**Product**
A hand-pumped vacuum suction cup with a carrying handle, for lifting smooth slabs.

**Who needs it and why**
- Glaziers, tilers and kitchen fitters carry glass, tile and polished stone that offers no edge to hold.
- They need to see that the grip is fading before it is lost.

**Load and grip**
- Carries 75 kg, with the slab flat or upright. Nothing yields at 1.5 times that.
- Grips with at least twice the load, pulled straight off or along an upright slab.
- Gives a visible warning before the straight-pull grip falls below twice the load.

**Handling**
- Pumped by the carrying hand, with no more than 70 N from the thumb.
- Released by one finger, with no more than 25 N.
- Handhold for a gloved hand: 28 to 36 mm thick, at least 90 mm long, at least 28 mm of finger room below.

**Size and mass**
- Works on smooth, dry, non-porous slabs from 220 mm wide, with nothing overhanging.
- At most 90 mm high, to fit the carrying case.
- At most 1.4 kg.

**Environment and care**
- Building sites and workshops: dust, knocks, rain in the van.
- Rinsed under a tap after use.
- The pump opens for cleaning without tools.
- ISO metric fasteners.

**Business**
- 20,000 a year, sold through trade dealers.
- Factory cost of at most 16 dollars.
- We are a hand-tool maker working in sheet metal, rubber and plastic. We have no foundry.
- Two people at one bench do the final assembly.

**Not for**
- Lifting people, or hanging from a crane.

The designer's answer:

**What 75 kg asks of the vacuum**

75 kg weighs 736 N. The structure must therefore take 1,104 N without yielding, and the grip must reach 1,472 N when the warning appears.

I choose a pad 200 mm across, which leaves 10 mm all round on the narrowest slab. Two ridges inside the lip do the sealing, and the inner one encloses a circle of 184 mm, or 26,590 mm². The grip target then needs 1,472 / 26,590 = 55 kPa. I set the warning at 62 kPa, which gives 1,650 N.

A 170 mm pad with the same border would need 79 kPa. With the pump below and the same spring rate, that takes about 71 N at the thumb, just over the limit.

**Where a pump fits under 90 mm**

The pump is about 145 mm long with its plunger out. Standing on the pad it would break the height limit, so it has to lie down. The handhold already lies there.

A separate barrel inside the grip would fit, but it adds a second tube. The cost aim decides: one steel tube is both grip and cylinder. It is 32 mm outside and 28 mm in the bore, with 102 mm between the uprights. The thumb works a plunger at one end, and the release sits at the other.

**One spring for pumping and warning**

A dial gauge would need its own port and protection from knocks. Instead the plunger is the gauge. Outside air holds the piston in and a spring pushes it out, so the plunger's position shows the vacuum. A red silicone ring on the plunger is hidden once the plunger is 9 mm in.

- The spring has 1.5 mm wire, 16 mm outside diameter and 20 active coils, about 0.85 N/mm. It gives 33 N at rest, 41 N at the mark and 59 N after the full 31 mm.
- Greased, the seal should drag with about 2 N, still to be tested. The line starts to show at (41 - 2) / 616 mm², about 63 kPa, just above the 62 kPa I set.
- A 32 mm bore would move more air per stroke. For the same warning it needs about 52 N at the mark and 71 N fully in, which with drag is too much for the thumb.

The piston carries a nitrile U-cup with its lip toward the mouth. The lip seals on the return stroke and folds to let air out on the push, so no separate exhaust valve is needed. A 4 mm nylon ball at the closed end keeps the air from going back to the pad. The piston stops 1 mm short of that end, to keep the dead space small.

**Carrying the load into rubber**

Rubber alone cannot hold screws, so a dished 2 mm steel plate lies inside the pad. Six closed M5 nuts are welded under it. Their flanges bear on the plate when the handle pulls, and their closed ends keep air from leaking past the screws. The dish also gives room for fingers: 32 mm under the middle of the tube.

With no foundry, a cast handle would be bought in at a cost. Two brackets of 4 mm S355 share one foot outline and are welded to the tube. Each foot has three screws on a 73 mm radius. The outer two sit in horns that reach back beside the upright, with a relief notch between horn and bend. The holes are 5.8 mm, since a welded handle won't match the nuts exactly.

With the slab flat, six screws share 1,104 N, or 184 N each, far below the 6.4 kN at which an M5 of A2-70 yields.

**Letting go with one finger**

A glass-filled nylon block on the far upright holds the ball, a vent nozzle and a sprung lever. The lever's tail presses a rubber disc on the nozzle, and vacuum helps it. Pressing the paddle swings it 15° and lets air in. The spring gives about 25 N when open, 11 mm above the pivot. That is 25 × 11 / 20 = 14 N near the paddle's end. The block's stem pushes into a rubber nipple on the pad, so no hose is needed.

**A pump that pulls out by hand**

Plunger, spring, sleeve, guide washer and piston form one cartridge. Two catches on the acetal sleeve sit in a sloped groove in the tube. They should hold when the plunger springs out, and let go at a pull of about 100 N, both to be tested. The bench fits the pump in one push.

**How each family is made**

- The plate is blanked, drawn and pierced. The nuts are cold headed, tapped and projection welded, then zinc plated with the plate.
- The pad is compression moulded in nitrile over the plate. Six 10 mm holes let the rubber flow to both sides.
- The brackets are stamped, with an inside bend radius equal to the sheet.
- The tube is turned, welded, and only then bored and honed, so weld distortion cannot pinch the sleeve. The closed end is relieved to 28.6 mm where the tools run out.
- The handle is phosphated and powder coated, with the bore masked. The phosphate holds the silicone grease.
- Sleeve, washer, block and lever are injection moulded with draft. Piston and plunger are turned. The rod is headed, rolled and hardened.

Bought parts are the stainless screws, the threaded insert, the ball and the O-ring. Stainless suits the rinsing, since water stands in the screws' sockets.

**Order at the bench**

1. Mould the pad over the plate and its nuts. Weld, bore, tap and coat the handle.
2. Set the handle on the pad and drive six screws with thread locker.
3. Build the lever into the valve block, then lay in ball and O-ring. Press the stem into the nipple and drive two screws.
4. Weld the washer into the sleeve, build the cartridge, grease it and push it home.
5. Fit filter and labels, then leak-test on glass.

**Check against the brief**

- **75 kg, no yield at 1.5 times:** met by estimate for the brackets with the slab flat. Their load with the slab upright, the plate and the welds have yet to be worked out before release. In 3 mm sheet I put first yield, at the root of the pump bracket's relief notch, at about 930 N, against 1,104 N. That is above the rated load but short of the margin, so both brackets are 4 mm. Bending strength grows with the square of the sheet, but the notch sits 2 mm further out, so I count only 930 × 4 / 3 = 1,240 N. The thicker sheet adds less than 0.1 kg.
- **Twice the load, straight pull:** met by calculation for the vacuum, 1,650 N as the line appears. The pump bracket may yield before that, since I count on only 1,240 N there. Whether it bends far enough by 1,472 N to peel the pad must be calculated before release, and the bracket stiffened if it does.
- **Twice the load, upright:** missed on most surfaces. It needs friction of 1,472 / 1,650 = 0.89, so clean, dry glass at best. At 0.5 the grip is 825 N, only 1.1 times the load. The pad must grow lengthwise: at 0.5 it needs 1,472 / 0.5 / 0.062 = 47,500 mm² inside the ridge, about 114 mm more length. Friction on tile and stone has to be measured first.
- **Warning in time:** met by calculation while the bore is greased; the drag is to be tested. With the line fully out, 58 kPa still gives about 1,550 N. A dry seal holds the plunger in and the warning comes late, so the instructions call for silicone grease on seal and bore after every cleaning. With the 3 mm line fully out, 6 mm from rest, the spring gives 33 + 6 × 0.85 = 38 N. At 55 kPa the piston pulls with 34 N, so dry drag from standstill may reach 38 - 34 = 4 N. It must be measured before release, and the red ring moved toward the thumb if it is higher. The spring's tolerance has to fit within the same 4 N.
- **Thumb force:** about 61 N with the greased seal; to be tested, with the thumb's reach from the grip to the plunger.
- **Release force:** met only on the upper half of the paddle, from about 11 mm above the pivot. Pressed lower, it takes more than 25 N, so the paddle needs a raised finger rest on its upper half, which isn't in the model yet. A spring with 33 N when open would meet it only from 33 × 11 / 25 = 15 mm. The softer one leaves 13 × 11 / 9 = 16 N on the vent nozzle when shut; its seal has to be tested.
- **Handhold:** met. It is 32 mm thick and 102 mm long, with 31 mm of finger room at its ends.
- **Width:** met, 200 mm. Plunger and lever stay inside the pad's outline. The longer pad would miss it on short slabs: at 200 + 114 = 314 mm it overhangs a 300 mm square tile.
- **Height:** met, about 80 mm, also with the lever pressed.
- **Mass:** estimated at 1.33 kg; to be weighed. The longer pad breaks the limit: its plate alone adds 164 × 114 × 2 mm³ of steel, 0.29 kg.
- **Rinsing, rain, dust and knocks:** to be tested, the knocks on plunger and lever too. The steel bore depends on its grease against rust.
- **Cleaning without tools:** provided by the cartridge; the pull is to be tested.
- **ISO metric fasteners:** met, M4 and M5.
- **Cost and bench time:** not costed; the pieces' prices and the bench minutes must be added up before release. The shared tube, the plunger gauge and the common foot outline serve them.

The longer pad is not in the model that follows. Its release waits for that pad, for the paddle's finger rest, and for the measurements, tests and sums still open above. Would you accept more than 1.4 kg, and no slab shorter than 314 mm, for the upright grip?

design.py (build123d, millimetres) builds the pieces and their assembly, and ends with product, the parts list, where each made piece names the folder of its shop programs. Its other words: bodies: what moves as one, the first standing still; joins: how the copies of a body hold; joints: a tree, each at 0 in the pose drawn; holds_by: the pair that keeps a setting, or hand, or load; stops: copies that meet at the end of a range; springs: their two ends; order: each copy with the way it comes from, and how far; show: about six seconds of the product at work; set: formed after fitting; in_place: wound, tied or threaded where it sits; yearly: how many are made in a year; spec: the ratings, loads, sizes and flows of such a product.

FILE: design.py
from math import acos, atan2, cos, hypot, radians, sin, sqrt, tan

from build123d import *


M4, M4_PITCH, M5, M5_PITCH = 4, 0.7, 5, 0.8  # ISO metric coarse threads
M4_CORE, M5_CORE = M4 - M4_PITCH, M5 - M5_PITCH
DRAFT, LOW_SLOPE, WALL = 1, tan(radians(0.6)), 2.5  # moulded pieces; faces that guide or seal have the low slope

# Pad
PAD_R, RING_R, DISH_R, FLOOR_R = 100, 86, 62, 51.5
RING_Z, FLOOR_Z, FACE_Z, RIM_H, TAB_Z = 20, 10, 4, 2, 16  # heights above the slab
LIP = [(98.5, 0), (96.5, 1.8), (84, FACE_Z)]  # underside of the skirt
RIDGES, RIDGE_R = [(95, 2.1), (92, 2.6)], 1  # two sealing ridges close inside the lip; 62 kPa within them holds 1,650 N
TAB_R, TAB_W, TAB_AT, TAB_SPAN = 96, 5.5, 226.5, 7
NIPPLE_X, NIPPLE_D = 61.5, 10
NIPPLE_Z, NIPPLE_BORE = 33, 4.7
CHANNEL_R, CHANNELS, CHANNEL_REACH = 1, 3, 90  # they keep the face open to the inlet, right up to the inner ridge
FILTER_D, FILTER_T, FILTER_GRIP = 13, 3, 0.8
LABEL_R0, LABEL_R1, LABEL_SPAN, LABEL_T = 66.5, 82.5, 48, 0.2
PLATE_R, PLATE_FLOOR, PLATE_T, PLATE_DEPTH, PLATE_BEND, PLATE_HOLE = 82, 53, 2, 6, 8, 8
FLOW_HOLES, FLOW_D, FLOW_R = 6, 10, 28  # the rubber flows through the plate and presses on both its sides alike
SUPPORT_D, SUPPORT_R, SUPPORT_ANGLES = 4, 44, range(30, 360, 60)  # blind holes in the face, where the mould's pins carry the plate
NUT_HOLE, NUT_D, NUT_L, NUT_NOSE, NUT_FLANGE, NUT_FLANGE_T = 8.2, 8, 8, 5.5, 12, 1.5
NUT_THREAD, NUT_DEPTH = 9.5, 11.5  # for a screw M5 x 10 and the tap's lead
PLATE_Z = RING_Z - NUT_L
SCREW_R, SCREW_ANGLE, SCREW_HOLE = 73, 46.5, 5.8  # coarse clearance for M5, since the handle is welded
FOOT_ANGLES = [-SCREW_ANGLE, 0, SCREW_ANGLE]  # the middle screws lie under plunger and lever
SCREW_ANGLES = [a + side for side in (0, 180) for a in FOOT_ANGLES]

# Handle
AXIS_Z = 58
SHEET, BEND_R, UPRIGHT_X, UPRIGHT_W, CROWN_R = 4, 4, 51, 70, 20
FOOT_R, FOOT_L, HORN_X, HORN_Y, NOTCH_X, NOTCH_R = 83, 122, 41, 45, 70, 1.8  # the rounded notch ends 2 mm beyond the bend
TIE_HOLE, TIE_Y, TIE_Z = 6, 23, 15  # holes in the uprights, height
VALVE_SCREW_Y, UPRIGHT_EAR, CUTOUT_W = 20.5, 11, 11
PORT_DROP, PORT_L, PORT_W = 9, 7, 3  # a slot, so that the ball cannot shut it
TUBE_D, TUBE_L, NECK_D, NECK_L = 32, 110, 31, 8
BORE, NECK_PLAY, LEAD_IN, LEAD_ANGLE = 28, 0.2, 1.2, 20  # after welding, the bore is fine-bored, honed to H8, phosphated and greased with silicone
WELD_RELIEF, WELD_RELIEF_L = 0.3, 5  # the bore is wider at the closed end, where boring head and hone run out; the U-cup's lip stays clear of this
BEND_H = BEND_R + SHEET
BEND_X = UPRIGHT_X + BEND_H
RISE = AXIS_Z - RING_Z

# Pump
STROKE, DEAD = 31, 1
PLUNGER_D, PLUNGER_END, PLUNGER_EDGE = 24, 94, 1.5
LINE_X, LINE_W = 67, 3  # the gauge's mark: it comes out of the collar when the vacuum falls below about 62 kPa
LINE_D, LINE_T, LINE_SEAT = 23.5, 1, 21.8  # stretched on its seat, the ring lies just under the plunger's surface
PLUNGER_BORE, PLUNGER_DEPTH, SPRING_LEAD = 18, 42, 0.6
COLLAR_D, COLLAR_T = 31, 2
SLEEVE_D, SLEEVE_BORE, LAND_L = 27.7, 24.3, 5  # a parallel land at the mouth guides the plunger; behind it the bore widens
SEAT_L, SEAT_PLAY = 12, 0.1
CATCH_IN, CATCH_H, CATCH_RAMP, CATCH_BACK, CATCH_ARC, STRIP_W, STRIP_L, SLIT_W = 39, 0.45, 25, 40, 42, 9, 22, 1.2
DETENT_DEPTH, DETENT_W, CATCH_PLAY = 0.6, 4, 0.1  # the catches' groove in the tube has their slopes, which the U-cup rides over
VENTS, VENT_D, VENT_R = 3, 2, 9.5
GUIDE_D, WASHER_T, ROD_PLAY = 27.6, 3, 0.25
GATE_FLAT = 0.7  # a flat on the washer's flange keeps the gate's stub off the honed bore
STOP_BORE, STOP_H, BOSS_D, BOSS_L = 21.5, 2, 12.5, 10  # the washer's rim stops the plunger, its boss centres the spring
SHEAR_STOCK, PILOT_L, PILOT_PLAY, FLASH_TRAP = 0.3, 0.5, 0.1, 0.4  # the washer's shear joint: stock and play are a side, and it sinks 1.4 in the weld
PISTON_L, PISTON_HEAD, PISTON_HUB, GROOVE_D, GROOVE_W, KEEPER_D, KEEPER_T = 16, 3, 13, 18, 6.5, 22, 2.5
INSERT_D, INSERT_L, INSERT_DEPTH = 6.4, 9.5, 11.5  # the standard hole of a heat-set insert M5 x 9.5, whose knurl of 7.1 melts in
CUP_H, CUP_HEEL, CUP_LIP, CUP_FLARE, CUP_BEVEL = 6, 2.2, 0.9, 1.2, 0.3
CUP_GRIP, CUP_SQUEEZE = 0.35, 0.25  # on the piston and in the bore, 11% together; greased, it drags with about 2 N
ROD_D, ROD_END, RELIEF_D, RELIEF_L, TAP_DEPTH, DRILL_DEPTH = 7, 10, 3.7, 2, 12.5, 14  # reliefs to DIN 76
RETURN_SPRING = dict(wire=1.5, outer=16, active_coils=20, free_length=114)  # 33 N at rest, 41 N at the mark, 59 N pushed in
PISTON_X = -UPRIGHT_X + DEAD + STROKE
WASHER_X = PISTON_X + PISTON_L
SLEEVE_X = WASHER_X + WASHER_T
SLEEVE_L = TUBE_L - UPRIGHT_X + COLLAR_T - SLEEVE_X
SLEEVE_END_R = SLEEVE_BORE / 2 + LOW_SLOPE * (SLEEVE_L - LAND_L)
PLUNGER_X = SLEEVE_X + STOP_H + STROKE
PLUNGER_L = PLUNGER_END - PLUNGER_X
ROD_L = PLUNGER_X + PLUNGER_DEPTH - WASHER_X
RETURN_FITTED = STOP_H + STROKE + PLUNGER_DEPTH
DETENT_Z = TUBE_L - CATCH_IN + CATCH_PLAY
DETENT = [(BORE / 2, DETENT_Z - DETENT_W), (BORE / 2 + DETENT_DEPTH, DETENT_Z - DETENT_W + DETENT_DEPTH / tan(radians(CATCH_RAMP))),
        (BORE / 2 + DETENT_DEPTH, DETENT_Z - DETENT_DEPTH / tan(radians(CATCH_BACK))), (BORE / 2, DETENT_Z)]

# Valve: y is up from the tube's axis, z is out from the upright
BLOCK_W, FLANGE_T, BLOCK_EAR = 30.5, 4.5, 9
EAR_HOLE, SEAT_D, SEAT_OUT = 4.5, 7.8, 5  # for a button head M4 x 8, whose tip ends 1 mm inside the sheet
BLOCK_TOP, BLOCK_DROP, PADDLE_TOP, PADDLE_DROP, SPRING_UP = 17, 17, 22, 5, 11  # heights
PIVOT_OUT, CHEEK_GAP, CHEEK_R, CHEEK_BLEND = 15, 21.5, 5, 8
BARREL_W, BARREL_L, NOZZLE_D, PASSAGE_D = 9, 12, 3.5, 1.5  # the narrow passage slows the plunger when the vacuum is let go
STEM_D, STEM_BORE, STEM_L = 5.4, 3, 15  # at its tip
BALL_D, BALL_OUT, POCKET_D = 4, 2.1, 4.2  # for a 4 mm precision ball; the pocket is so close that even a push of 4 s lifts it onto its seat
ORING_ID, ORING_CORD, GLAND_ID, GLAND_W, GLAND_DEPTH = 9, 1.5, 9.2, 2, 1.15  # an O-ring 9 x 1.5 clings to the inner wall, squeezed 23%
PADDLE_W, PADDLE_T, PADDLE_IN, LUG_R, LUG_GAP, LEVER_HUB, LEVER_W = 20.5, 7, 1.5, 3.8, 11, 5, 21.2
SPIGOT_D, SPIGOT_L, LEVER_SWING = 4.5, 2.5, 15
TAIL_W, TAIL_T, SEAL_D, SEAL_T, SEAL_SUNK, SEAL_SQUEEZE = 11, 4.5, 7, 3, 2, 0.5
STALK_D, STALK_BARB, STALK_TIP = 2.5, 3.6, 2
PIN_D, PIN_L, PIN_HEAD, PIN_HEAD_H = 2.5, 30, 4, 0.8
CHEEK_HOLE, LEVER_HOLE = 2.7, 2.8
LEVER_SPRING = dict(wire=1, outer=8, active_coils=6.5, free_length=16.9)  # 13 N shut, 25 N open
VALVE_X = UPRIGHT_X + SHEET
STEM_OUT = NIPPLE_X - VALVE_X
STEM_TIP = Location((0, -BLOCK_DROP - STEM_L, STEM_OUT), (-90, 0, 0))
PADDLE_FLOOR = PADDLE_T - PADDLE_IN - WALL
LEVER_FITTED = PIVOT_OUT + PADDLE_FLOOR - FLANGE_T
SEAL_OUT = PIVOT_OUT - PADDLE_IN + SEAL_SUNK - SEAL_T
BALL_LIFT = BALL_OUT - sqrt(BALL_D**2 - PORT_W**2) / 2

UP = (Align.CENTER, Align.CENTER, Align.MIN)
DOWN = (Align.CENTER, Align.CENTER, Align.MAX)


def polar(r, angle):
    return r * cos(radians(angle)), r * sin(radians(angle))


def at_x(sketch, *xs):
    return [v for v in sketch.vertices() if any(abs(abs(v.X) - x) < 0.01 for x in xs)]


def make_hollow_cylinder(outer, wall, length):
    with BuildPart() as tube:
        Cylinder(outer / 2, length, align=UP)
        Hole(outer / 2 - wall)
    return tube.part


def make_plate_form(rim=PLATE_R):
    """The drawn dish before it is pierced; z = 0 is the underside of its flange."""
    with BuildPart() as plate:
        with BuildSketch(Plane.XZ):
            with BuildLine():
                FilletPolyline((0, -PLATE_DEPTH), (PLATE_FLOOR, -PLATE_DEPTH), (PLATE_FLOOR + PLATE_DEPTH, 0), (rim, 0), radius=PLATE_BEND)
                offset(amount=PLATE_T, side=Side.LEFT)
            make_face()
        revolve(axis=Axis.Z)
    return plate.part


def make_plate():
    with BuildPart() as plate:
        add(make_plate_form())
        with Locations(*[polar(SCREW_R, a) for a in SCREW_ANGLES]):
            Hole(NUT_HOLE / 2)
        with Locations((-NIPPLE_X, 0)):
            Hole(PLATE_HOLE / 2)
        with PolarLocations(FLOW_R, FLOW_HOLES):
            Hole(FLOW_D / 2)
    return plate.part


def make_blind_nut():
    """z = 0 on the flange, which is welded under the plate; the closed end lets no air past the screw."""
    with BuildPart() as nut:
        Cylinder(NUT_FLANGE / 2, NUT_FLANGE_T, align=DOWN)
        Cylinder(NUT_D / 2, NUT_NOSE, align=DOWN)
        Cylinder(NUT_D / 2, NUT_L, align=UP)
        with Locations((0, 0, NUT_L)):
            CounterBoreHole(M5_CORE / 2, M5 / 2, NUT_THREAD, NUT_DEPTH)
    return nut.part


def make_pad_insert():
    """The plate with its nuts, as it stands in the pad."""
    with BuildPart() as insert:
        with Locations((0, 0, PLATE_Z)):
            add(make_plate())
            with Locations(*[polar(SCREW_R, a) for a in SCREW_ANGLES]):
                add(make_blind_nut())
    return insert.part


def make_pad():
    insert = make_pad_insert()
    with BuildPart() as pad:
        with BuildSketch(Plane.XZ) as section:
            Polygon((0, FACE_Z), *LIP[::-1], (PAD_R, 0), (PAD_R, RIM_H), (RING_R, RING_Z), (DISH_R, RING_Z), (FLOOR_R, FLOOR_Z), (0, FLOOR_Z), align=None)
            fillet(at_x(section, RING_R, DISH_R), 5)
            fillet(at_x(section, FLOOR_R), 10)
            with Locations(*RIDGES):
                Circle(RIDGE_R)
            with Locations((NIPPLE_X, FACE_Z)):
                Circle(CHANNEL_R, mode=Mode.SUBTRACT)
        revolve(axis=Axis.Z)
        with BuildSketch():
            for k in range(CHANNELS):
                SlotOverall(2 * CHANNEL_REACH, 2 * CHANNEL_R, rotation=k * 180 / CHANNELS)
        extrude(amount=FACE_Z + 0.8 * CHANNEL_R, mode=Mode.SUBTRACT)
        with Locations(*[polar(SUPPORT_R, a) for a in SUPPORT_ANGLES]):
            Cylinder(SUPPORT_D / 2, PLATE_Z - PLATE_DEPTH, align=UP, mode=Mode.SUBTRACT)
        with BuildSketch(Plane.XY.offset(RIM_H + 1)):  # rim tab
            SlotArc(Edge.make_circle(TAB_R, start_angle=TAB_AT - TAB_SPAN / 2, end_angle=TAB_AT + TAB_SPAN / 2), TAB_W)
        extrude(amount=TAB_Z - RIM_H - 1, dir=(0, 0, 1))
        fillet(pad.edges().filter_by(Plane.XY).filter_by_position(Axis.Z, TAB_Z - 0.01, TAB_Z + 0.01), 0.8)
        with BuildSketch(Plane.XY.offset(NIPPLE_Z)):
            with Locations((-NIPPLE_X, 0)):
                Circle(NIPPLE_D / 2)
        extrude(amount=FLOOR_Z - NIPPLE_Z)
        with Locations(Location((-NIPPLE_X, 0, FACE_Z), (180, 0, 0))):
            CounterBoreHole(NIPPLE_BORE / 2, (FILTER_D - FILTER_GRIP) / 2, FILTER_T)
        with Locations(*[(*polar(SCREW_R, a), RING_Z) for a in SCREW_ANGLES]):  # the nuts' bores stay free of rubber
            Hole(M5 / 2, NUT_DEPTH)
        add(insert, mode=Mode.SUBTRACT)
    return pad.part


def make_filter():
    return Cylinder(FILTER_D / 2, FILTER_T, align=UP)


def make_label():
    with BuildPart() as label:
        with BuildSketch() as outline:
            Circle(LABEL_R1)
            Circle(LABEL_R0, mode=Mode.SUBTRACT)
            Polygon((0, 0), polar(2 * LABEL_R1, -LABEL_SPAN / 2), polar(2 * LABEL_R1, LABEL_SPAN / 2), align=None, mode=Mode.INTERSECT)
            fillet([v for v in outline.vertices() if abs(v.Y) > 1], 2)
        extrude(amount=LABEL_T)
    return label.part


def foot_sketch(valve):
    half = [(BEND_X, UPRIGHT_W / 2), (NOTCH_X, UPRIGHT_W / 2), (HORN_X, HORN_Y), (HORN_X, FOOT_L / 2), (PAD_R, FOOT_L / 2)]
    with BuildSketch() as foot:
        Polygon(*[(x, -y) for x, y in half], *half[::-1], align=None)
        Circle(FOOT_R, mode=Mode.INTERSECT)
        fillet(at_x(foot, NOTCH_X), NOTCH_R)
        fillet([v for v in foot.vertices() if abs(v.Y) > HORN_Y - 1], 2)
        with Locations(*[polar(SCREW_R, a) for a in FOOT_ANGLES]):
            Circle(SCREW_HOLE / 2, mode=Mode.SUBTRACT)
        if valve:
            add(SlotCenterPoint((BEND_X, 0), (NIPPLE_X, 0), CUTOUT_W, mode=Mode.PRIVATE), mode=Mode.SUBTRACT)
    return foot.sketch


def upright_sketch(valve):
    """Seen along the tube, with y = 0 at the underside of the foot."""
    w, h = UPRIGHT_W / 2, RISE - BEND_H
    lean = acos(CROWN_R / hypot(w, h)) - atan2(h, w)
    x, y = CROWN_R * cos(lean), RISE + CROWN_R * sin(lean)
    with BuildSketch() as upright:
        with BuildLine():
            Polyline((-x, y), (-w, BEND_H), (w, BEND_H), (x, y))
            ThreePointArc((x, y), (0, RISE + CROWN_R), (-x, y))
        make_face()
        if valve:
            with Locations((0, RISE)):
                SlotCenterToCenter(2 * VALVE_SCREW_Y, UPRIGHT_EAR)
            fillet([v for v in upright.vertices() if BEND_H + 1 < v.Y < y - 1 and abs(abs(v.X) - VALVE_SCREW_Y) > 0.01], 1.5)
            with Locations((0, RISE - PORT_DROP)):
                SlotOverall(PORT_L, PORT_W, mode=Mode.SUBTRACT)
            with Locations((0, BEND_H)):
                Circle(CUTOUT_W / 2, mode=Mode.SUBTRACT)
        else:
            with Locations((0, RISE)):
                Circle((NECK_D + NECK_PLAY) / 2, mode=Mode.SUBTRACT)
        with Locations((-TIE_Y, TIE_Z), (TIE_Y, TIE_Z)):
            Circle(TIE_HOLE / 2, mode=Mode.SUBTRACT)
    return upright.sketch


def make_bracket(valve):
    """Origin on the pad's axis, at the underside of the foot, which points to +x."""
    foot, upright = foot_sketch(valve), upright_sketch(valve)
    with BuildPart() as bracket:
        with BuildSketch(Plane.XZ):
            with Locations((BEND_X, BEND_H)):
                Circle(BEND_H)
                Circle(BEND_R, mode=Mode.SUBTRACT)
                Rectangle(BEND_H, BEND_H, align=Align.MAX, mode=Mode.INTERSECT)
        extrude(amount=UPRIGHT_W / 2, both=True)
        if valve:
            Box(2 * FOOT_R, CUTOUT_W, BEND_H, align=UP, mode=Mode.SUBTRACT)
        extrude(foot, SHEET, dir=(0, 0, 1))
        extrude(Plane.YZ.offset(UPRIGHT_X) * upright, SHEET, dir=(1, 0, 0))
        if valve:
            with Locations(Plane.YZ.offset(VALVE_X)), Locations((-VALVE_SCREW_Y, RISE), (VALVE_SCREW_Y, RISE)):
                Hole(M4 / 2)
    return bracket.part


def make_valve_bracket():
    return make_bracket(valve=True)


def make_pump_bracket():
    return make_bracket(valve=False)


def make_tube():
    relief, slope = BORE / 2 + WELD_RELIEF, tan(radians(LEAD_ANGLE))
    with BuildPart() as tube:
        with BuildSketch(Plane.XZ):
            Polygon((relief, 0), (TUBE_D / 2, 0), (TUBE_D / 2, TUBE_L - NECK_L), (NECK_D / 2, TUBE_L - NECK_L), (NECK_D / 2, TUBE_L),
                    (BORE / 2 + LEAD_IN * slope, TUBE_L), (BORE / 2, TUBE_L - LEAD_IN),
                    (BORE / 2, WELD_RELIEF_L + WELD_RELIEF / slope), (relief, WELD_RELIEF_L), align=None)
            Polygon(*DETENT, align=None, mode=Mode.SUBTRACT)
        revolve(axis=Axis.Z)
    return tube.part


def make_sleeve():
    """It slips into the tube's mouth. Two catches, each on a strip between slits, keep it there when the plunger springs out;
    a hand's pull of about 100 N on the plunger draws the cartridge out for cleaning and greasing."""
    mouth = SLEEVE_L - COLLAR_T
    r, body, seat = SLEEVE_BORE / 2, SLEEVE_D / 2, (BORE - SEAT_PLAY) / 2
    crest, root, catch_z = BORE / 2 + CATCH_H, BORE / 2 - CATCH_H, mouth - CATCH_IN
    back, ramp = CATCH_H / tan(radians(CATCH_BACK)), 2 * CATCH_H / tan(radians(CATCH_RAMP))
    top = catch_z - back
    with BuildPart() as sleeve:
        with BuildSketch(Plane.XZ) as section:
            Polygon((SLEEVE_END_R, 0), (body, 0), (body, mouth - SEAT_L), (seat, mouth - SEAT_L + 0.5), (seat, mouth),
                    (COLLAR_D / 2, mouth), (COLLAR_D / 2, SLEEVE_L), (r, SLEEVE_L), (r, SLEEVE_L - LAND_L), align=None)
            fillet(section.vertices().group_by(Axis.Y)[-1].sort_by(Axis.X)[-1], 0.6)
        revolve(axis=Axis.Z)
        with BuildSketch(Plane.XZ):
            Polygon((root, top - 0.8 - ramp), (crest, top - 0.8), (crest, top), (root, top + 2 * back), align=None)
        catch = revolve(axis=Axis.Z, revolution_arc=CATCH_ARC, mode=Mode.PRIVATE)
        add([catch.rotate(Axis.Z, side - CATCH_ARC / 2) for side in (0, 180)])
        with BuildSketch(Plane.YZ), Locations((0, catch_z)), GridLocations(STRIP_W + SLIT_W, 0, 2, 1):
            SlotOverall(STRIP_L, SLIT_W, rotation=90)
        extrude(amount=COLLAR_D, both=True, mode=Mode.SUBTRACT)
    return sleeve.part


def make_guide_washer():
    """The sleeve's floor, as welded into it by the rim; it seats the spring and guides the rod."""
    bore, rim, top = (ROD_D + ROD_PLAY) / 2, WASHER_T + STOP_H, WASHER_T + BOSS_L
    with BuildPart() as washer:
        with BuildSketch(Plane.XZ):
            Polygon((bore, 0), (GUIDE_D / 2, 0), (GUIDE_D / 2, WASHER_T), (SLEEVE_END_R, WASHER_T), (SLEEVE_END_R - LOW_SLOPE * STOP_H, rim),
                    (STOP_BORE / 2, rim), (STOP_BORE / 2, WASHER_T), (BOSS_D / 2, WASHER_T), (BOSS_D / 2 - 0.5, top), (bore + LOW_SLOPE * top, top), align=None)
        revolve(axis=Axis.Z)
        with PolarLocations(VENT_R, VENTS):
            Hole(VENT_D / 2)
        split(bisect_by=Plane.XZ.offset(GUIDE_D / 2 - GATE_FLAT), keep=Keep.BOTTOM)
    return washer.part


def make_guide_washer_blank():
    """As moulded: a pilot leads the rim into the sleeve, the wider band behind it melts in, and a rebate in the flange takes the melt."""
    floor, rim = WASHER_T - FLASH_TRAP, WASHER_T + STOP_H
    band, pilot = SLEEVE_END_R + SHEAR_STOCK, SLEEVE_END_R - PILOT_PLAY
    with BuildPart() as blank:
        add(make_guide_washer())
        with BuildSketch(Plane.XZ), Locations((pilot, floor)):
            Rectangle(WALL, rim, align=Align.MIN)
        revolve(axis=Axis.Z, mode=Mode.SUBTRACT)
        with BuildSketch(Plane.XZ):
            Polygon((pilot, floor), (band, floor), (band, rim - PILOT_L - (band - pilot)), (pilot, rim - PILOT_L), align=None)
        revolve(axis=Axis.Z)
    return blank.part

def make_plunger():
    with BuildPart() as plunger:
        Cylinder(PLUNGER_D / 2, PLUNGER_L, align=UP)
        fillet(plunger.edges().sort_by(Axis.Z)[-1], PLUNGER_EDGE)
        chamfer(plunger.edges().sort_by(Axis.Z)[0], 0.5)
        with BuildSketch(Plane.XZ):  # seat of the vacuum indicator
            with Locations((LINE_SEAT / 2, LINE_X - PLUNGER_X)):
                Rectangle(2 * LINE_T, LINE_W, align=Align.MIN)
        revolve(axis=Axis.Z, mode=Mode.SUBTRACT)
        Cylinder(PLUNGER_BORE / 2, PLUNGER_DEPTH, align=UP, mode=Mode.SUBTRACT)
        chamfer(plunger.edges(Select.LAST).sort_by(Axis.Z)[0], SPRING_LEAD)
        with Locations(Location((0, 0, PLUNGER_DEPTH), (180, 0, 0))):
            CounterBoreHole(M5_CORE / 2, M5 / 2, TAP_DEPTH, DRILL_DEPTH)
    return plunger.part


def make_indicator_ring():
    return make_hollow_cylinder(LINE_D, LINE_T, LINE_W)


def make_rod():
    """z = 0 at the shoulder that the piston is screwed against."""
    with BuildPart() as rod:
        Cylinder(ROD_D / 2, ROD_L, align=UP)
        with Locations(Location((0, 0, 0), (180, 0, 0)), (0, 0, ROD_L)):
            Cylinder(RELIEF_D / 2, RELIEF_L, align=UP)
            with Locations((0, 0, RELIEF_L)):
                Cylinder(M5 / 2, ROD_END - RELIEF_L, align=UP)
    return rod.part

def make_piston():
    with BuildPart() as piston:
        Cylinder(GUIDE_D / 2, PISTON_HEAD, align=UP)
        Cylinder(GROOVE_D / 2, PISTON_HEAD + GROOVE_W, align=UP)
        with Locations((0, 0, PISTON_HEAD + GROOVE_W)):
            Cylinder(KEEPER_D / 2, KEEPER_T, align=UP)
        Cylinder(PISTON_HUB / 2, PISTON_L, align=UP)
        with Locations((0, 0, PISTON_L)):
            Hole(INSERT_D / 2, INSERT_DEPTH)
    return piston.part


def make_insert():
    with BuildPart() as insert:
        Cylinder(INSERT_D / 2, INSERT_L, align=DOWN)
        Hole(M5 / 2)
    return insert.part


def make_u_cup():
    """As moulded: both lips stand into what they seal on. A bevel keeps the flash off the sealing edge, and leads the lip out of the tube."""
    inner, heel, outer = GROOVE_D / 2 - CUP_GRIP, BORE / 2 - 0.5, BORE / 2 + CUP_SQUEEZE
    with BuildPart() as cup:
        with BuildSketch(Plane.XZ) as section:
            Polygon((GROOVE_D / 2, 0), (heel, 0), (heel + 0.1, CUP_H - CUP_FLARE), (outer, CUP_H - CUP_BEVEL), (outer - CUP_BEVEL, CUP_H),
                    (heel + 0.3 - CUP_LIP, CUP_H), (heel - CUP_LIP, CUP_HEEL), (inner + 2 * CUP_LIP, CUP_HEEL), (inner + CUP_LIP, CUP_H), (inner, CUP_H), align=None)
            fillet(section.vertices().group_by(Axis.Y)[1], 0.6)
        revolve(axis=Axis.Z)
    return cup.part


def make_spring(spring, fitted):
    return make_hollow_cylinder(spring["outer"], spring["wire"], fitted)


def make_return_spring():
    return make_spring(RETURN_SPRING, RETURN_FITTED)


def make_lever_spring():
    return make_spring(LEVER_SPRING, LEVER_FITTED)


def make_stem_bore():
    """From the stem's tip up to the passage between ball seat and nozzle."""
    reach = STEM_L + BLOCK_DROP - PORT_DROP + PASSAGE_D
    return STEM_TIP * Cone(STEM_BORE / 2, STEM_BORE / 2 - LOW_SLOPE * reach, reach, align=UP)


def make_valve_block():
    gland_r, apex = (GLAND_ID + GLAND_W) / 2, BALL_OUT + BALL_D / sqrt(2)
    ears, body = [(-VALVE_SCREW_Y, 0), (VALVE_SCREW_Y, 0)], (0, (BLOCK_TOP - BLOCK_DROP) / 2)
    stem_bore = make_stem_bore()
    with BuildPart() as block:
        with BuildSketch(), Locations(body):
            RectangleRounded(BLOCK_W, BLOCK_TOP + BLOCK_DROP, 2)
        extrude(amount=PIVOT_OUT + CHEEK_R, taper=DRAFT)
        with BuildSketch(Plane.YZ) as side:  # flange and cheeks, from the side
            Rectangle(4 * BLOCK_DROP, 2 * FLANGE_T)
            Trapezoid(2 * (CHEEK_R + PIVOT_OUT * tan(radians(DRAFT))), PIVOT_OUT, 90 - DRAFT, align=(Align.CENTER, Align.MIN))
            fillet([v for v in side.vertices() if abs(v.Y - FLANGE_T) < 0.01 and abs(v.X) < BLOCK_DROP], CHEEK_BLEND)
            with Locations((0, PIVOT_OUT)):
                Circle(CHEEK_R)
        extrude(amount=BLOCK_W, both=True, mode=Mode.INTERSECT)
        with BuildSketch(Plane.XY.offset(FLANGE_T)):
            Rectangle(CHEEK_GAP, 2 * BLOCK_DROP)
        extrude(amount=PIVOT_OUT + CHEEK_R, taper=-DRAFT, mode=Mode.SUBTRACT)
        with BuildSketch():
            SlotCenterToCenter(2 * VALVE_SCREW_Y, BLOCK_EAR)
        extrude(amount=FLANGE_T, taper=DRAFT)
        with BuildSketch(), Locations((0, BARREL_L / 2 - BLOCK_DROP)):
            Rectangle(BARREL_W, BARREL_L)
        extrude(amount=SEAL_OUT - 0.5, taper=DRAFT)  # carries the vent nozzle
        fillet(block.edges(Select.LAST).group_by(Axis.Z)[-1].filter_by(Axis.Y), 3)
        with BuildSketch(Plane.XY.offset(SEAL_OUT + SEAL_SQUEEZE)), Locations((0, -PORT_DROP)):  # vent nozzle
            Circle(NOZZLE_D / 2)
        extrude(amount=-2, taper=-15)
        with BuildSketch(Plane.XY.offset(PIVOT_OUT)), Locations((0, SPRING_UP)):  # holds the spring and stops the lever
            Circle(SPIGOT_D / 2)
        extrude(amount=FLANGE_T - PIVOT_OUT, taper=-DRAFT)
        with Locations(Location((0, 0, PIVOT_OUT), (-LEVER_SWING, 0, 0))), Locations((0, SPRING_UP, PADDLE_FLOOR - SPIGOT_L)):  # the lever lands flat on it
            Cylinder(SPIGOT_D, SPIGOT_D, align=UP, mode=Mode.SUBTRACT)
        with Locations(STEM_TIP):
            Cone(STEM_D / 2 - 0.5, STEM_D / 2, 1, align=UP)
            with Locations((0, 0, 1)):
                Cone(STEM_D / 2, STEM_D / 2 + LOW_SLOPE * STEM_L, STEM_L, align=UP)
        with Locations(*ears):
            Cylinder(SEAT_D / 2, SEAT_OUT, align=UP)
        with BuildSketch() as pocket:  # cored back
            with Locations(body):
                Rectangle(BLOCK_W - 2 * WALL, BLOCK_TOP + BLOCK_DROP - 2 * WALL)
            with Locations((0, -PORT_DROP)):
                Circle(gland_r + GLAND_W, mode=Mode.SUBTRACT)
            fillet([v for v in pocket.vertices() if abs(v.Y + PORT_DROP) > 1], 0.9)
        extrude(amount=FLANGE_T - WALL, mode=Mode.SUBTRACT)
        fillet(block.edges(Select.LAST).group_by(Axis.Z)[-1], 0.6)
        with BuildSketch(), Locations((0, -PORT_DROP)):  # O-ring groove
            Circle(gland_r + GLAND_W / 2)
            Circle(gland_r - GLAND_W / 2, mode=Mode.SUBTRACT)
        extrude(amount=GLAND_DEPTH, mode=Mode.SUBTRACT)
        with BuildSketch(), Locations((0, -PORT_DROP)):  # ball pocket
            Circle(POCKET_D / 2)
        extrude(amount=apex - POCKET_D / 2, mode=Mode.SUBTRACT)
        with Locations((0, -PORT_DROP, apex - POCKET_D / 2)):  # ball seat and passage to the nozzle
            Cone(POCKET_D / 2, 0, POCKET_D / 2, align=UP, mode=Mode.SUBTRACT)
            Hole(PASSAGE_D / 2)
        add(stem_bore, mode=Mode.SUBTRACT)
        with Locations(*ears):
            Hole(EAR_HOLE / 2)
        with Locations(Location((0, 0, PIVOT_OUT), (0, 90, 0))):
            Hole(CHEEK_HOLE / 2)
    return block.part


def make_lever():
    """Origin on the pivot."""
    inside = Plane.XY.offset(-PADDLE_IN)
    with BuildPart() as lever:
        with BuildSketch(inside), Locations((0, (PADDLE_TOP - PADDLE_DROP) / 2)):
            RectangleRounded(PADDLE_W, PADDLE_TOP + PADDLE_DROP, 1.5)
        extrude(amount=PADDLE_T, taper=DRAFT)
        fillet(lever.edges().filter_by(Plane.XY), 1)
        with BuildSketch(inside), Locations((0, -PORT_DROP / 2)):
            SlotCenterToCenter(PORT_DROP, TAIL_W, rotation=90)
        extrude(amount=TAIL_T, taper=DRAFT)
        Cylinder(LUG_R, LEVER_W, rotation=(0, 90, 0))
        with BuildSketch(Plane.XY.offset(-LUG_R)), Locations((0, 1)):  # leaves a lug on each side
            Rectangle(LUG_GAP, 2 * LUG_R + 2)
        extrude(amount=LUG_R + PADDLE_FLOOR, taper=DRAFT, mode=Mode.SUBTRACT)
        with BuildSketch(Plane.YZ):  # hub between the lugs
            Circle(LEVER_HUB / 2)
            Rectangle(LEVER_HUB, PADDLE_FLOOR, align=(Align.CENTER, Align.MIN))
        extrude(amount=LUG_GAP / 2 + 1, both=True)
        with BuildSketch(inside), Locations((0, LUG_R + 0.5)):  # hollow back
            RectangleRounded(PADDLE_W - 2 * WALL, PADDLE_TOP - WALL - LUG_R - 0.5, 1.5, align=(Align.CENTER, Align.MIN))
        extrude(amount=PADDLE_T - WALL, taper=DRAFT, mode=Mode.SUBTRACT)
        with Locations((0, SPRING_UP, PADDLE_FLOOR)):
            Cylinder(SPIGOT_D / 2, SPIGOT_L, align=DOWN)
            Cylinder(SPIGOT_D / 2 - 1.2, SPIGOT_L, align=DOWN, mode=Mode.SUBTRACT)
        with Locations(Location((0, -PORT_DROP, -PADDLE_IN), (180, 0, 0))):
            CounterBoreHole(STALK_D / 2, SEAL_D / 2, SEAL_SUNK)
        with Locations(Rot(0, 90, 0)):
            Hole(LEVER_HOLE / 2)
    return lever.part


def make_vent_seal():
    """A disc whose barbed stalk is pulled through the lever's tail; z = 0 is the sealing face."""
    neck = SEAL_T + TAIL_T - SEAL_SUNK
    with BuildPart() as seal:
        Cylinder(SEAL_D / 2, SEAL_T, align=UP)
        Cylinder(STALK_D / 2, neck, align=UP)
        with Locations((0, 0, neck)):
            Cone(STALK_BARB / 2, STALK_D / 2 - 0.3, STALK_TIP, align=UP)
    return seal.part


def make_pivot_pin():
    """As riveted, with a head at each end."""
    with BuildPart() as pin:
        with BuildSketch(Plane.XZ):
            with BuildLine():
                Polyline((0, PIN_L / 2 + PIN_HEAD_H), (0, 0), (PIN_D / 2, 0), (PIN_D / 2, PIN_L / 2), (PIN_HEAD / 2, PIN_L / 2), (PIN_HEAD / 2, PIN_L / 2 + 0.2))
                TangentArc((0, PIN_L / 2 + PIN_HEAD_H), (PIN_HEAD / 2, PIN_L / 2 + 0.2), tangent=(1, 0))
            make_face()
        revolve(axis=Axis.Z)
        mirror(about=Plane.XY)
    return pin.part


def make_socket_screw(d, length, head_d, head_h, edge, key):
    with BuildPart() as screw:
        Cylinder(head_d / 2, head_h, align=UP)
        fillet(screw.edges().sort_by(Axis.Z)[-1], edge)
        Cylinder(d / 2, length, align=DOWN)
        chamfer(screw.edges().sort_by(Axis.Z)[0], 0.12 * d)
        with BuildSketch(Plane.XY.offset(head_h)):
            RegularPolygon(key / 2, 6, major_radius=False)
        extrude(amount=-0.55 * head_h, mode=Mode.SUBTRACT)
        with Locations((0, 0, 0.45 * head_h)):  # the socket's floor is a cone
            Cone(0, 0.48 * key, 0.2 * key, align=DOWN, mode=Mode.SUBTRACT)
    return screw.part


def make_handle_screw():
    return make_socket_screw(M5, 10, 8.5, 5, 0.5, 4)  # ISO 4762 M5 x 10


def make_valve_screw():
    return make_socket_screw(M4, 8, 7.6, 2.2, 1.9, 2.5)  # ISO 7380 M4 x 8


def make_check_ball():
    return Sphere(BALL_D / 2)


def make_o_ring():
    return Torus((ORING_ID + ORING_CORD) / 2, ORING_CORD / 2)


def on_axis(x):
    return Location((x, 0, AXIS_Z), (0, 90, 0))


def on_valve(x=0, up=0, out=0):
    return Plane((-VALVE_X, 0, AXIS_Z), x_dir=(0, -1, 0), z_dir=(-1, 0, 0)).location * Pos(x, up, out)


if __name__ == "__main__":
    nut, label, handle_screw, valve_screw = make_blind_nut(), make_label(), make_handle_screw(), make_valve_screw()
    assembly = Compound(children=[
        Pos(0, 0, 0) * make_pad(),  # Pad-1
        Pos(0, 0, PLATE_Z) * make_plate(),  # Plate-1
        *[Pos(*polar(SCREW_R, a), PLATE_Z) * nut for a in SCREW_ANGLES],  # Blind nut
        Pos(-NIPPLE_X, 0, FACE_Z) * make_filter(),  # Filter-1
        *[Location((0, 0, RING_Z), (0, 0, a)) * label for a in (90, -90)],  # Label
        Pos(0, 0, RING_Z) * make_pump_bracket(),  # Pump bracket-1
        Location((0, 0, RING_Z), (0, 0, 180)) * make_valve_bracket(),  # Valve bracket-1
        on_axis(-UPRIGHT_X) * make_tube(),  # Tube-1
        *[Pos(*polar(SCREW_R, a), RING_Z + SHEET) * handle_screw for a in SCREW_ANGLES],  # Handle screw
        on_axis(SLEEVE_X) * make_sleeve(),  # Sleeve-1
        on_axis(WASHER_X) * make_guide_washer(),  # Guide washer-1
        on_axis(PLUNGER_X) * make_plunger(),  # Plunger-1
        on_axis(LINE_X) * make_indicator_ring(),  # Indicator ring-1
        on_axis(WASHER_X) * make_rod(),  # Rod-1
        on_axis(SLEEVE_X) * make_return_spring(),  # Return spring-1
        on_axis(PISTON_X) * make_piston(),  # Piston-1
        on_axis(WASHER_X) * make_insert(),  # Insert-1
        on_axis(PISTON_X + PISTON_HEAD) * make_u_cup(),  # U-cup-1
        on_valve() * make_valve_block(),  # Valve block-1
        *[on_valve(x, 0, SEAT_OUT) * valve_screw for x in (-VALVE_SCREW_Y, VALVE_SCREW_Y)],  # Valve screw
        on_valve(0, -PORT_DROP, BALL_OUT) * make_check_ball(),  # Check ball-1
        on_valve(0, -PORT_DROP, GLAND_DEPTH / 2) * make_o_ring(),  # O-ring-1
        on_valve(0, 0, PIVOT_OUT) * make_lever(),  # Lever-1
        on_valve(0, -PORT_DROP, SEAL_OUT) * make_vent_seal(),  # Vent seal-1
        on_valve(0, SPRING_UP, FLANGE_T) * make_lever_spring(),  # Lever spring-1
        on_valve(0, 0, PIVOT_OUT) * Rot(0, 90, 0) * make_pivot_pin(),  # Pivot pin-1
    ])

RED, PORT_Z = "#d42420 paint", AXIS_Z - PORT_DROP
NUTS, SCREWS = [f"Blind nut-{k}" for k in range(1, 7)], [f"Handle screw-{k}" for k in range(1, 7)]


def m5(male, z0, z1):
    return {"male": male, "d": M5, "pitch": M5_PITCH, "from": [0, 0, z0], "to": [0, 0, z1]}


product = {
    "name": "Hand-pump vacuum lifting cup, 200 mm",
    "yearly": 20000,
    "pieces": {
        "Pad": {"folder": "pad", "material": "rubber NBR", "finish": "black rubber"},
        "Plate": {"folder": "plate", "material": "steel DC01", "finish": "zinc steel"},  # plated with its nuts, after welding
        "Blind nut": {"folder": "blind_nut", "material": "cold-heading steel C10C", "finish": "zinc steel",
                      "threads": [m5(False, NUT_L, NUT_L - NUT_THREAD)]},
        "Filter": {"folder": "filter", "material": "felt", "finish": "white felt"},
        "Label": {"folder": "label", "material": "PET", "finish": "black plastic"},
        "Pump bracket": {"folder": "pump_bracket", "material": "structural steel S355", "finish": RED},
        "Valve bracket": {"folder": "valve_bracket", "material": "structural steel S355", "finish": RED},
        "Tube": {"folder": "tube", "material": "mild steel S235", "finish": RED},
        "Handle screw": {"bought": "ISO4762 M5x10", "material": "stainless steel 304", "finish": "stainless steel"},  # A2-70: water stands in the sockets when the pad is washed
        "Sleeve": {"folder": "sleeve", "material": "acetal (POM)", "finish": "black plastic"},
        "Guide washer": {"folder": "guide_washer", "material": "acetal (POM)", "finish": "white plastic", "set": True},
        "Plunger": {"folder": "plunger", "material": "aluminium 6061-T6", "finish": "black anodised",
                    "threads": [m5(False, PLUNGER_DEPTH, PLUNGER_DEPTH + TAP_DEPTH)]},
        "Indicator ring": {"folder": "indicator_ring", "material": "silicone", "finish": "#e8332a rubber"},
        "Rod": {"folder": "rod", "material": "bolt steel 23MnB4", "finish": "zinc steel",  # class 8.8: it takes a side knock on the plunger
                "threads": [m5(True, -RELIEF_L, -ROD_END), m5(True, ROD_L + RELIEF_L, ROD_L + ROD_END)]},
        "Return spring": {"folder": "return_spring", "material": "spring steel", "finish": "blackened steel"},
        "Piston": {"folder": "piston", "material": "acetal (POM)", "finish": "white plastic"},
        "Insert": {"bought": "knurled heat-set insert M5 x 9.5", "material": "brass C360", "finish": "brass", "grams": 1.3,
                   "threads": [m5(False, 0, -INSERT_L)]},
        "U-cup": {"folder": "u_cup", "material": "rubber NBR", "finish": "black rubber"},
        "Valve block": {"folder": "valve_block", "material": "PA6-GF30", "finish": "black plastic"},
        "Valve screw": {"bought": "ISO7380 M4x8", "material": "stainless steel 304", "finish": "stainless steel"},  # A2-70
        "Check ball": {"bought": "precision nylon ball 4 mm", "material": "PA6", "finish": "white plastic", "grams": 0.04},
        "O-ring": {"bought": "ORING 9x1.5", "material": "rubber NBR"},
        "Lever": {"folder": "lever", "material": "PA6-GF30", "finish": "black plastic"},
        "Vent seal": {"folder": "vent_seal", "material": "rubber NBR", "finish": "black rubber"},
        "Lever spring": {"folder": "lever_spring", "material": "stainless steel 304", "finish": "stainless steel"},
        "Pivot pin": {"folder": "pivot_pin", "material": "brass C260", "finish": "brass", "set": True},
    },
    "bodies": {
        "frame": ["Pad-1"],
        "plunger": ["Plunger-1", "Indicator ring-1", "Rod-1", "Piston-1", "Insert-1", "U-cup-1",
                    "Return spring-1"],  # only the spring's outer end moves with the plunger
        "lever": ["Lever-1", "Vent seal-1"],
        "ball": ["Check ball-1"],
    },
    "joins": [
        ["Pad-1", "Plate-1", "overmould"],
        *[[n, "Plate-1", "weld"] for n in NUTS],  # projection welds; the ring on each flange melts flat and isn't drawn
        *[[s, n, "glue"] for s, n in zip(SCREWS, NUTS)],  # medium thread locker; heads and nuts bear on bare steel
        ["Filter-1", "Pad-1", "press"],
        ["Label-1", "Pad-1", "glue"],
        ["Label-2", "Pad-1", "glue"],
        ["Tube-1", "Valve bracket-1", "weld"],  # TIG all round, airtight
        ["Tube-1", "Pump bracket-1", "weld"],  # two short TIG beads, above and below; the bore is brought to size afterwards
        ["Sleeve-1", "Tube-1", "snap"],
        ["Guide washer-1", "Sleeve-1", "weld"],  # ultrasonic shear joint, welded to depth; a split nest backs the sleeve's wall
        ["Indicator ring-1", "Plunger-1", "snap"],  # stretched into its groove
        ["U-cup-1", "Piston-1", "snap"],  # stretched into its groove
        ["Insert-1", "Piston-1", "press"],  # knurled and melted in
        ["Rod-1", "Plunger-1", "glue"],  # thread locker
        ["Rod-1", "Insert-1", "glue"],  # thread locker
        *[[f"Valve screw-{k}", "Valve bracket-1", "glue"] for k in (1, 2)],  # thread locker; 0.6 N m, which puts 25 MPa on the solid ears
        ["Valve block-1", "Pad-1", "press"],  # the stem stretches the nipple
        ["Vent seal-1", "Lever-1", "snap"],
        ["Pivot pin-1", "Valve block-1", "stake"],  # riveted orbitally, so that the shank doesn't swell
    ],
    "joints": [
        {"name": "pump", "type": "slide", "on": "frame", "moves": "plunger", "at": [PLUNGER_X, 0, AXIS_Z], "axis": [-1, 0, 0], "range": [0, STROKE]},
        {"name": "release", "type": "hinge", "on": "frame", "moves": "lever", "at": [-VALVE_X - PIVOT_OUT, 0, AXIS_Z], "axis": [0, 1, 0], "range": [0, LEVER_SWING]},
        {"name": "check", "type": "slide", "on": "frame", "moves": "ball", "at": [-VALVE_X - BALL_OUT, 0, PORT_Z], "axis": [1, 0, 0], "range": [0, BALL_LIFT], "holds_by": "load"},
    ],
    "stops": [
        {"joint": "pump", "at": 0, "between": ["Piston-1", "Guide washer-1"]},
        {"joint": "pump", "at": STROKE, "between": ["Plunger-1", "Guide washer-1"]},
        {"joint": "release", "at": 0, "between": ["Vent seal-1", "Valve block-1"]},
        {"joint": "release", "at": LEVER_SWING, "between": ["Lever-1", "Valve block-1"]},
        {"joint": "check", "at": 0, "between": ["Check ball-1", "Valve block-1"]},
        {"joint": "check", "at": BALL_LIFT, "between": ["Check ball-1", "Valve bracket-1"]},
    ],
    "springs": [
        {"copy": "Return spring-1", "from": ["frame", [SLEEVE_X, 0, AXIS_Z]], "to": ["plunger", [SLEEVE_X + RETURN_FITTED, 0, AXIS_Z]]},
        {"copy": "Lever spring-1", "from": ["frame", [-VALVE_X - FLANGE_T, 0, AXIS_Z + SPRING_UP]],
         "to": ["lever", [-VALVE_X - FLANGE_T - LEVER_FITTED, 0, AXIS_Z + SPRING_UP]]},
    ],

    "order": [
        {"put": ["Plate-1"]},
        {"put": NUTS, "from": [0, 0, -1], "travel": 20},
        {"put": ["Pad-1"], "in_place": "poured"},  # pressed and cured round the plate in its mould
        {"group": "handle", "steps": [
            {"put": ["Valve bracket-1"]},
            {"put": ["Tube-1"], "from": [1, 0, 0], "travel": 20},
            {"put": ["Pump bracket-1"], "from": [1, 0, 0], "travel": 25}]},
        {"put": ["@handle"], "from": [0, 0, 1], "travel": 30},
        {"put": SCREWS, "from": [0, 0, 1], "travel": 15},
        {"group": "lever", "steps": [
            {"put": ["Lever-1"]},
            {"put": ["Vent seal-1"], "from": [1, 0, 0], "travel": 10}]},
        {"group": "valve", "steps": [
            {"put": ["Valve block-1"]},
            {"put": ["Lever spring-1"], "from": [-1, 0, 0], "travel": 20},
            {"put": ["@lever"], "from": [-1, 0, 0], "travel": 20},
            {"put": ["Pivot pin-1"], "from": [0, -1, 0], "travel": 40},
            {"put": ["Check ball-1", "O-ring-1"], "from": [1, 0, 0], "travel": 10}]},
        {"put": ["@valve"], "path": [[-0.5, 0, 0], [0, 0, 60]]},  # pocket upward; the nipple gives, so the O-ring passes clear of the upright
        {"put": ["Valve screw-1", "Valve screw-2"], "from": [-1, 0, 0], "travel": 15},
        {"group": "guide", "steps": [
            {"put": ["Sleeve-1"]},
            {"put": ["Guide washer-1"], "from": [-1, 0, 0], "travel": 15}]},
        {"group": "piston", "steps": [
            {"put": ["Piston-1"]},
            {"put": ["Insert-1"], "from": [1, 0, 0], "travel": 15},
            {"put": ["U-cup-1"], "from": [1, 0, 0], "travel": 20}]},
        {"group": "cartridge", "steps": [
            {"put": ["Plunger-1"]},
            {"put": ["Indicator ring-1"], "from": [1, 0, 0], "travel": 35},
            {"put": ["Rod-1"], "from": [-1, 0, 0], "travel": 60},
            {"put": ["Return spring-1"], "from": [-1, 0, 0], "travel": 100},
            {"put": ["@guide"], "from": [-1, 0, 0], "travel": 80},
            {"put": ["@piston"], "from": [-1, 0, 0], "travel": 15}]},
        {"put": ["@cartridge"], "from": [1, 0, 0], "travel": 110},  # with 0.3 g of silicone grease on the U-cup and in the bore
        {"put": ["Filter-1"], "from": [0, 0, -1], "travel": 15},
        {"put": ["Label-1", "Label-2"], "from": [0, 0, 1], "travel": 10},
    ],
    "show": [
        {"move": {"pump": STROKE}, "seconds": 0.8},
        {"move": {"pump": 4, "check": BALL_LIFT}, "seconds": 0.7},
        {"move": {"pump": STROKE, "check": 0}, "seconds": 0.8},
        {"move": {"pump": 18, "check": BALL_LIFT}, "seconds": 0.9},
        {"move": {"check": 0}, "seconds": 0.8},
        {"move": {"release": LEVER_SWING}, "seconds": 0.7},
        {"move": {"pump": 0}, "seconds": 0.6},
        {"move": {"release": 0}, "seconds": 0.6},
    ],

    "spec": {
        "size": [2 * PAD_R, 2 * PAD_R, None],
        "loads": [*[{"on": "Tube-1", "newtons": 736, "way": way} for way in ([0, 0, 1], [0, 1, 0])],  # 75 kg, slab flat and upright
                  {"joint": "pump", "newtons": 250}, {"joint": "release", "newtons": 100}],
        "flows": [  # the pad is 0.6 bar below the outside air: the ball shuts it off from the cylinder, the vent seal from outside
            {"of": "air", "bar": 0.6, "in": [5 - UPRIGHT_X, 0, PORT_Z], "out": [-NIPPLE_X, 0, FLOOR_Z], "open": {"check": BALL_LIFT}, "shut": {"check": 0}, "bore": 1},
            {"of": "air", "bar": 0.6, "in": [-VALVE_X - SEAL_OUT + 0.4, SEAL_D / 2 - 0.3, PORT_Z], "out": [-NIPPLE_X, 0, FLOOR_Z],
             "open": {"release": LEVER_SWING}, "shut": {"release": 0}, "bore": 1}],
    },
}
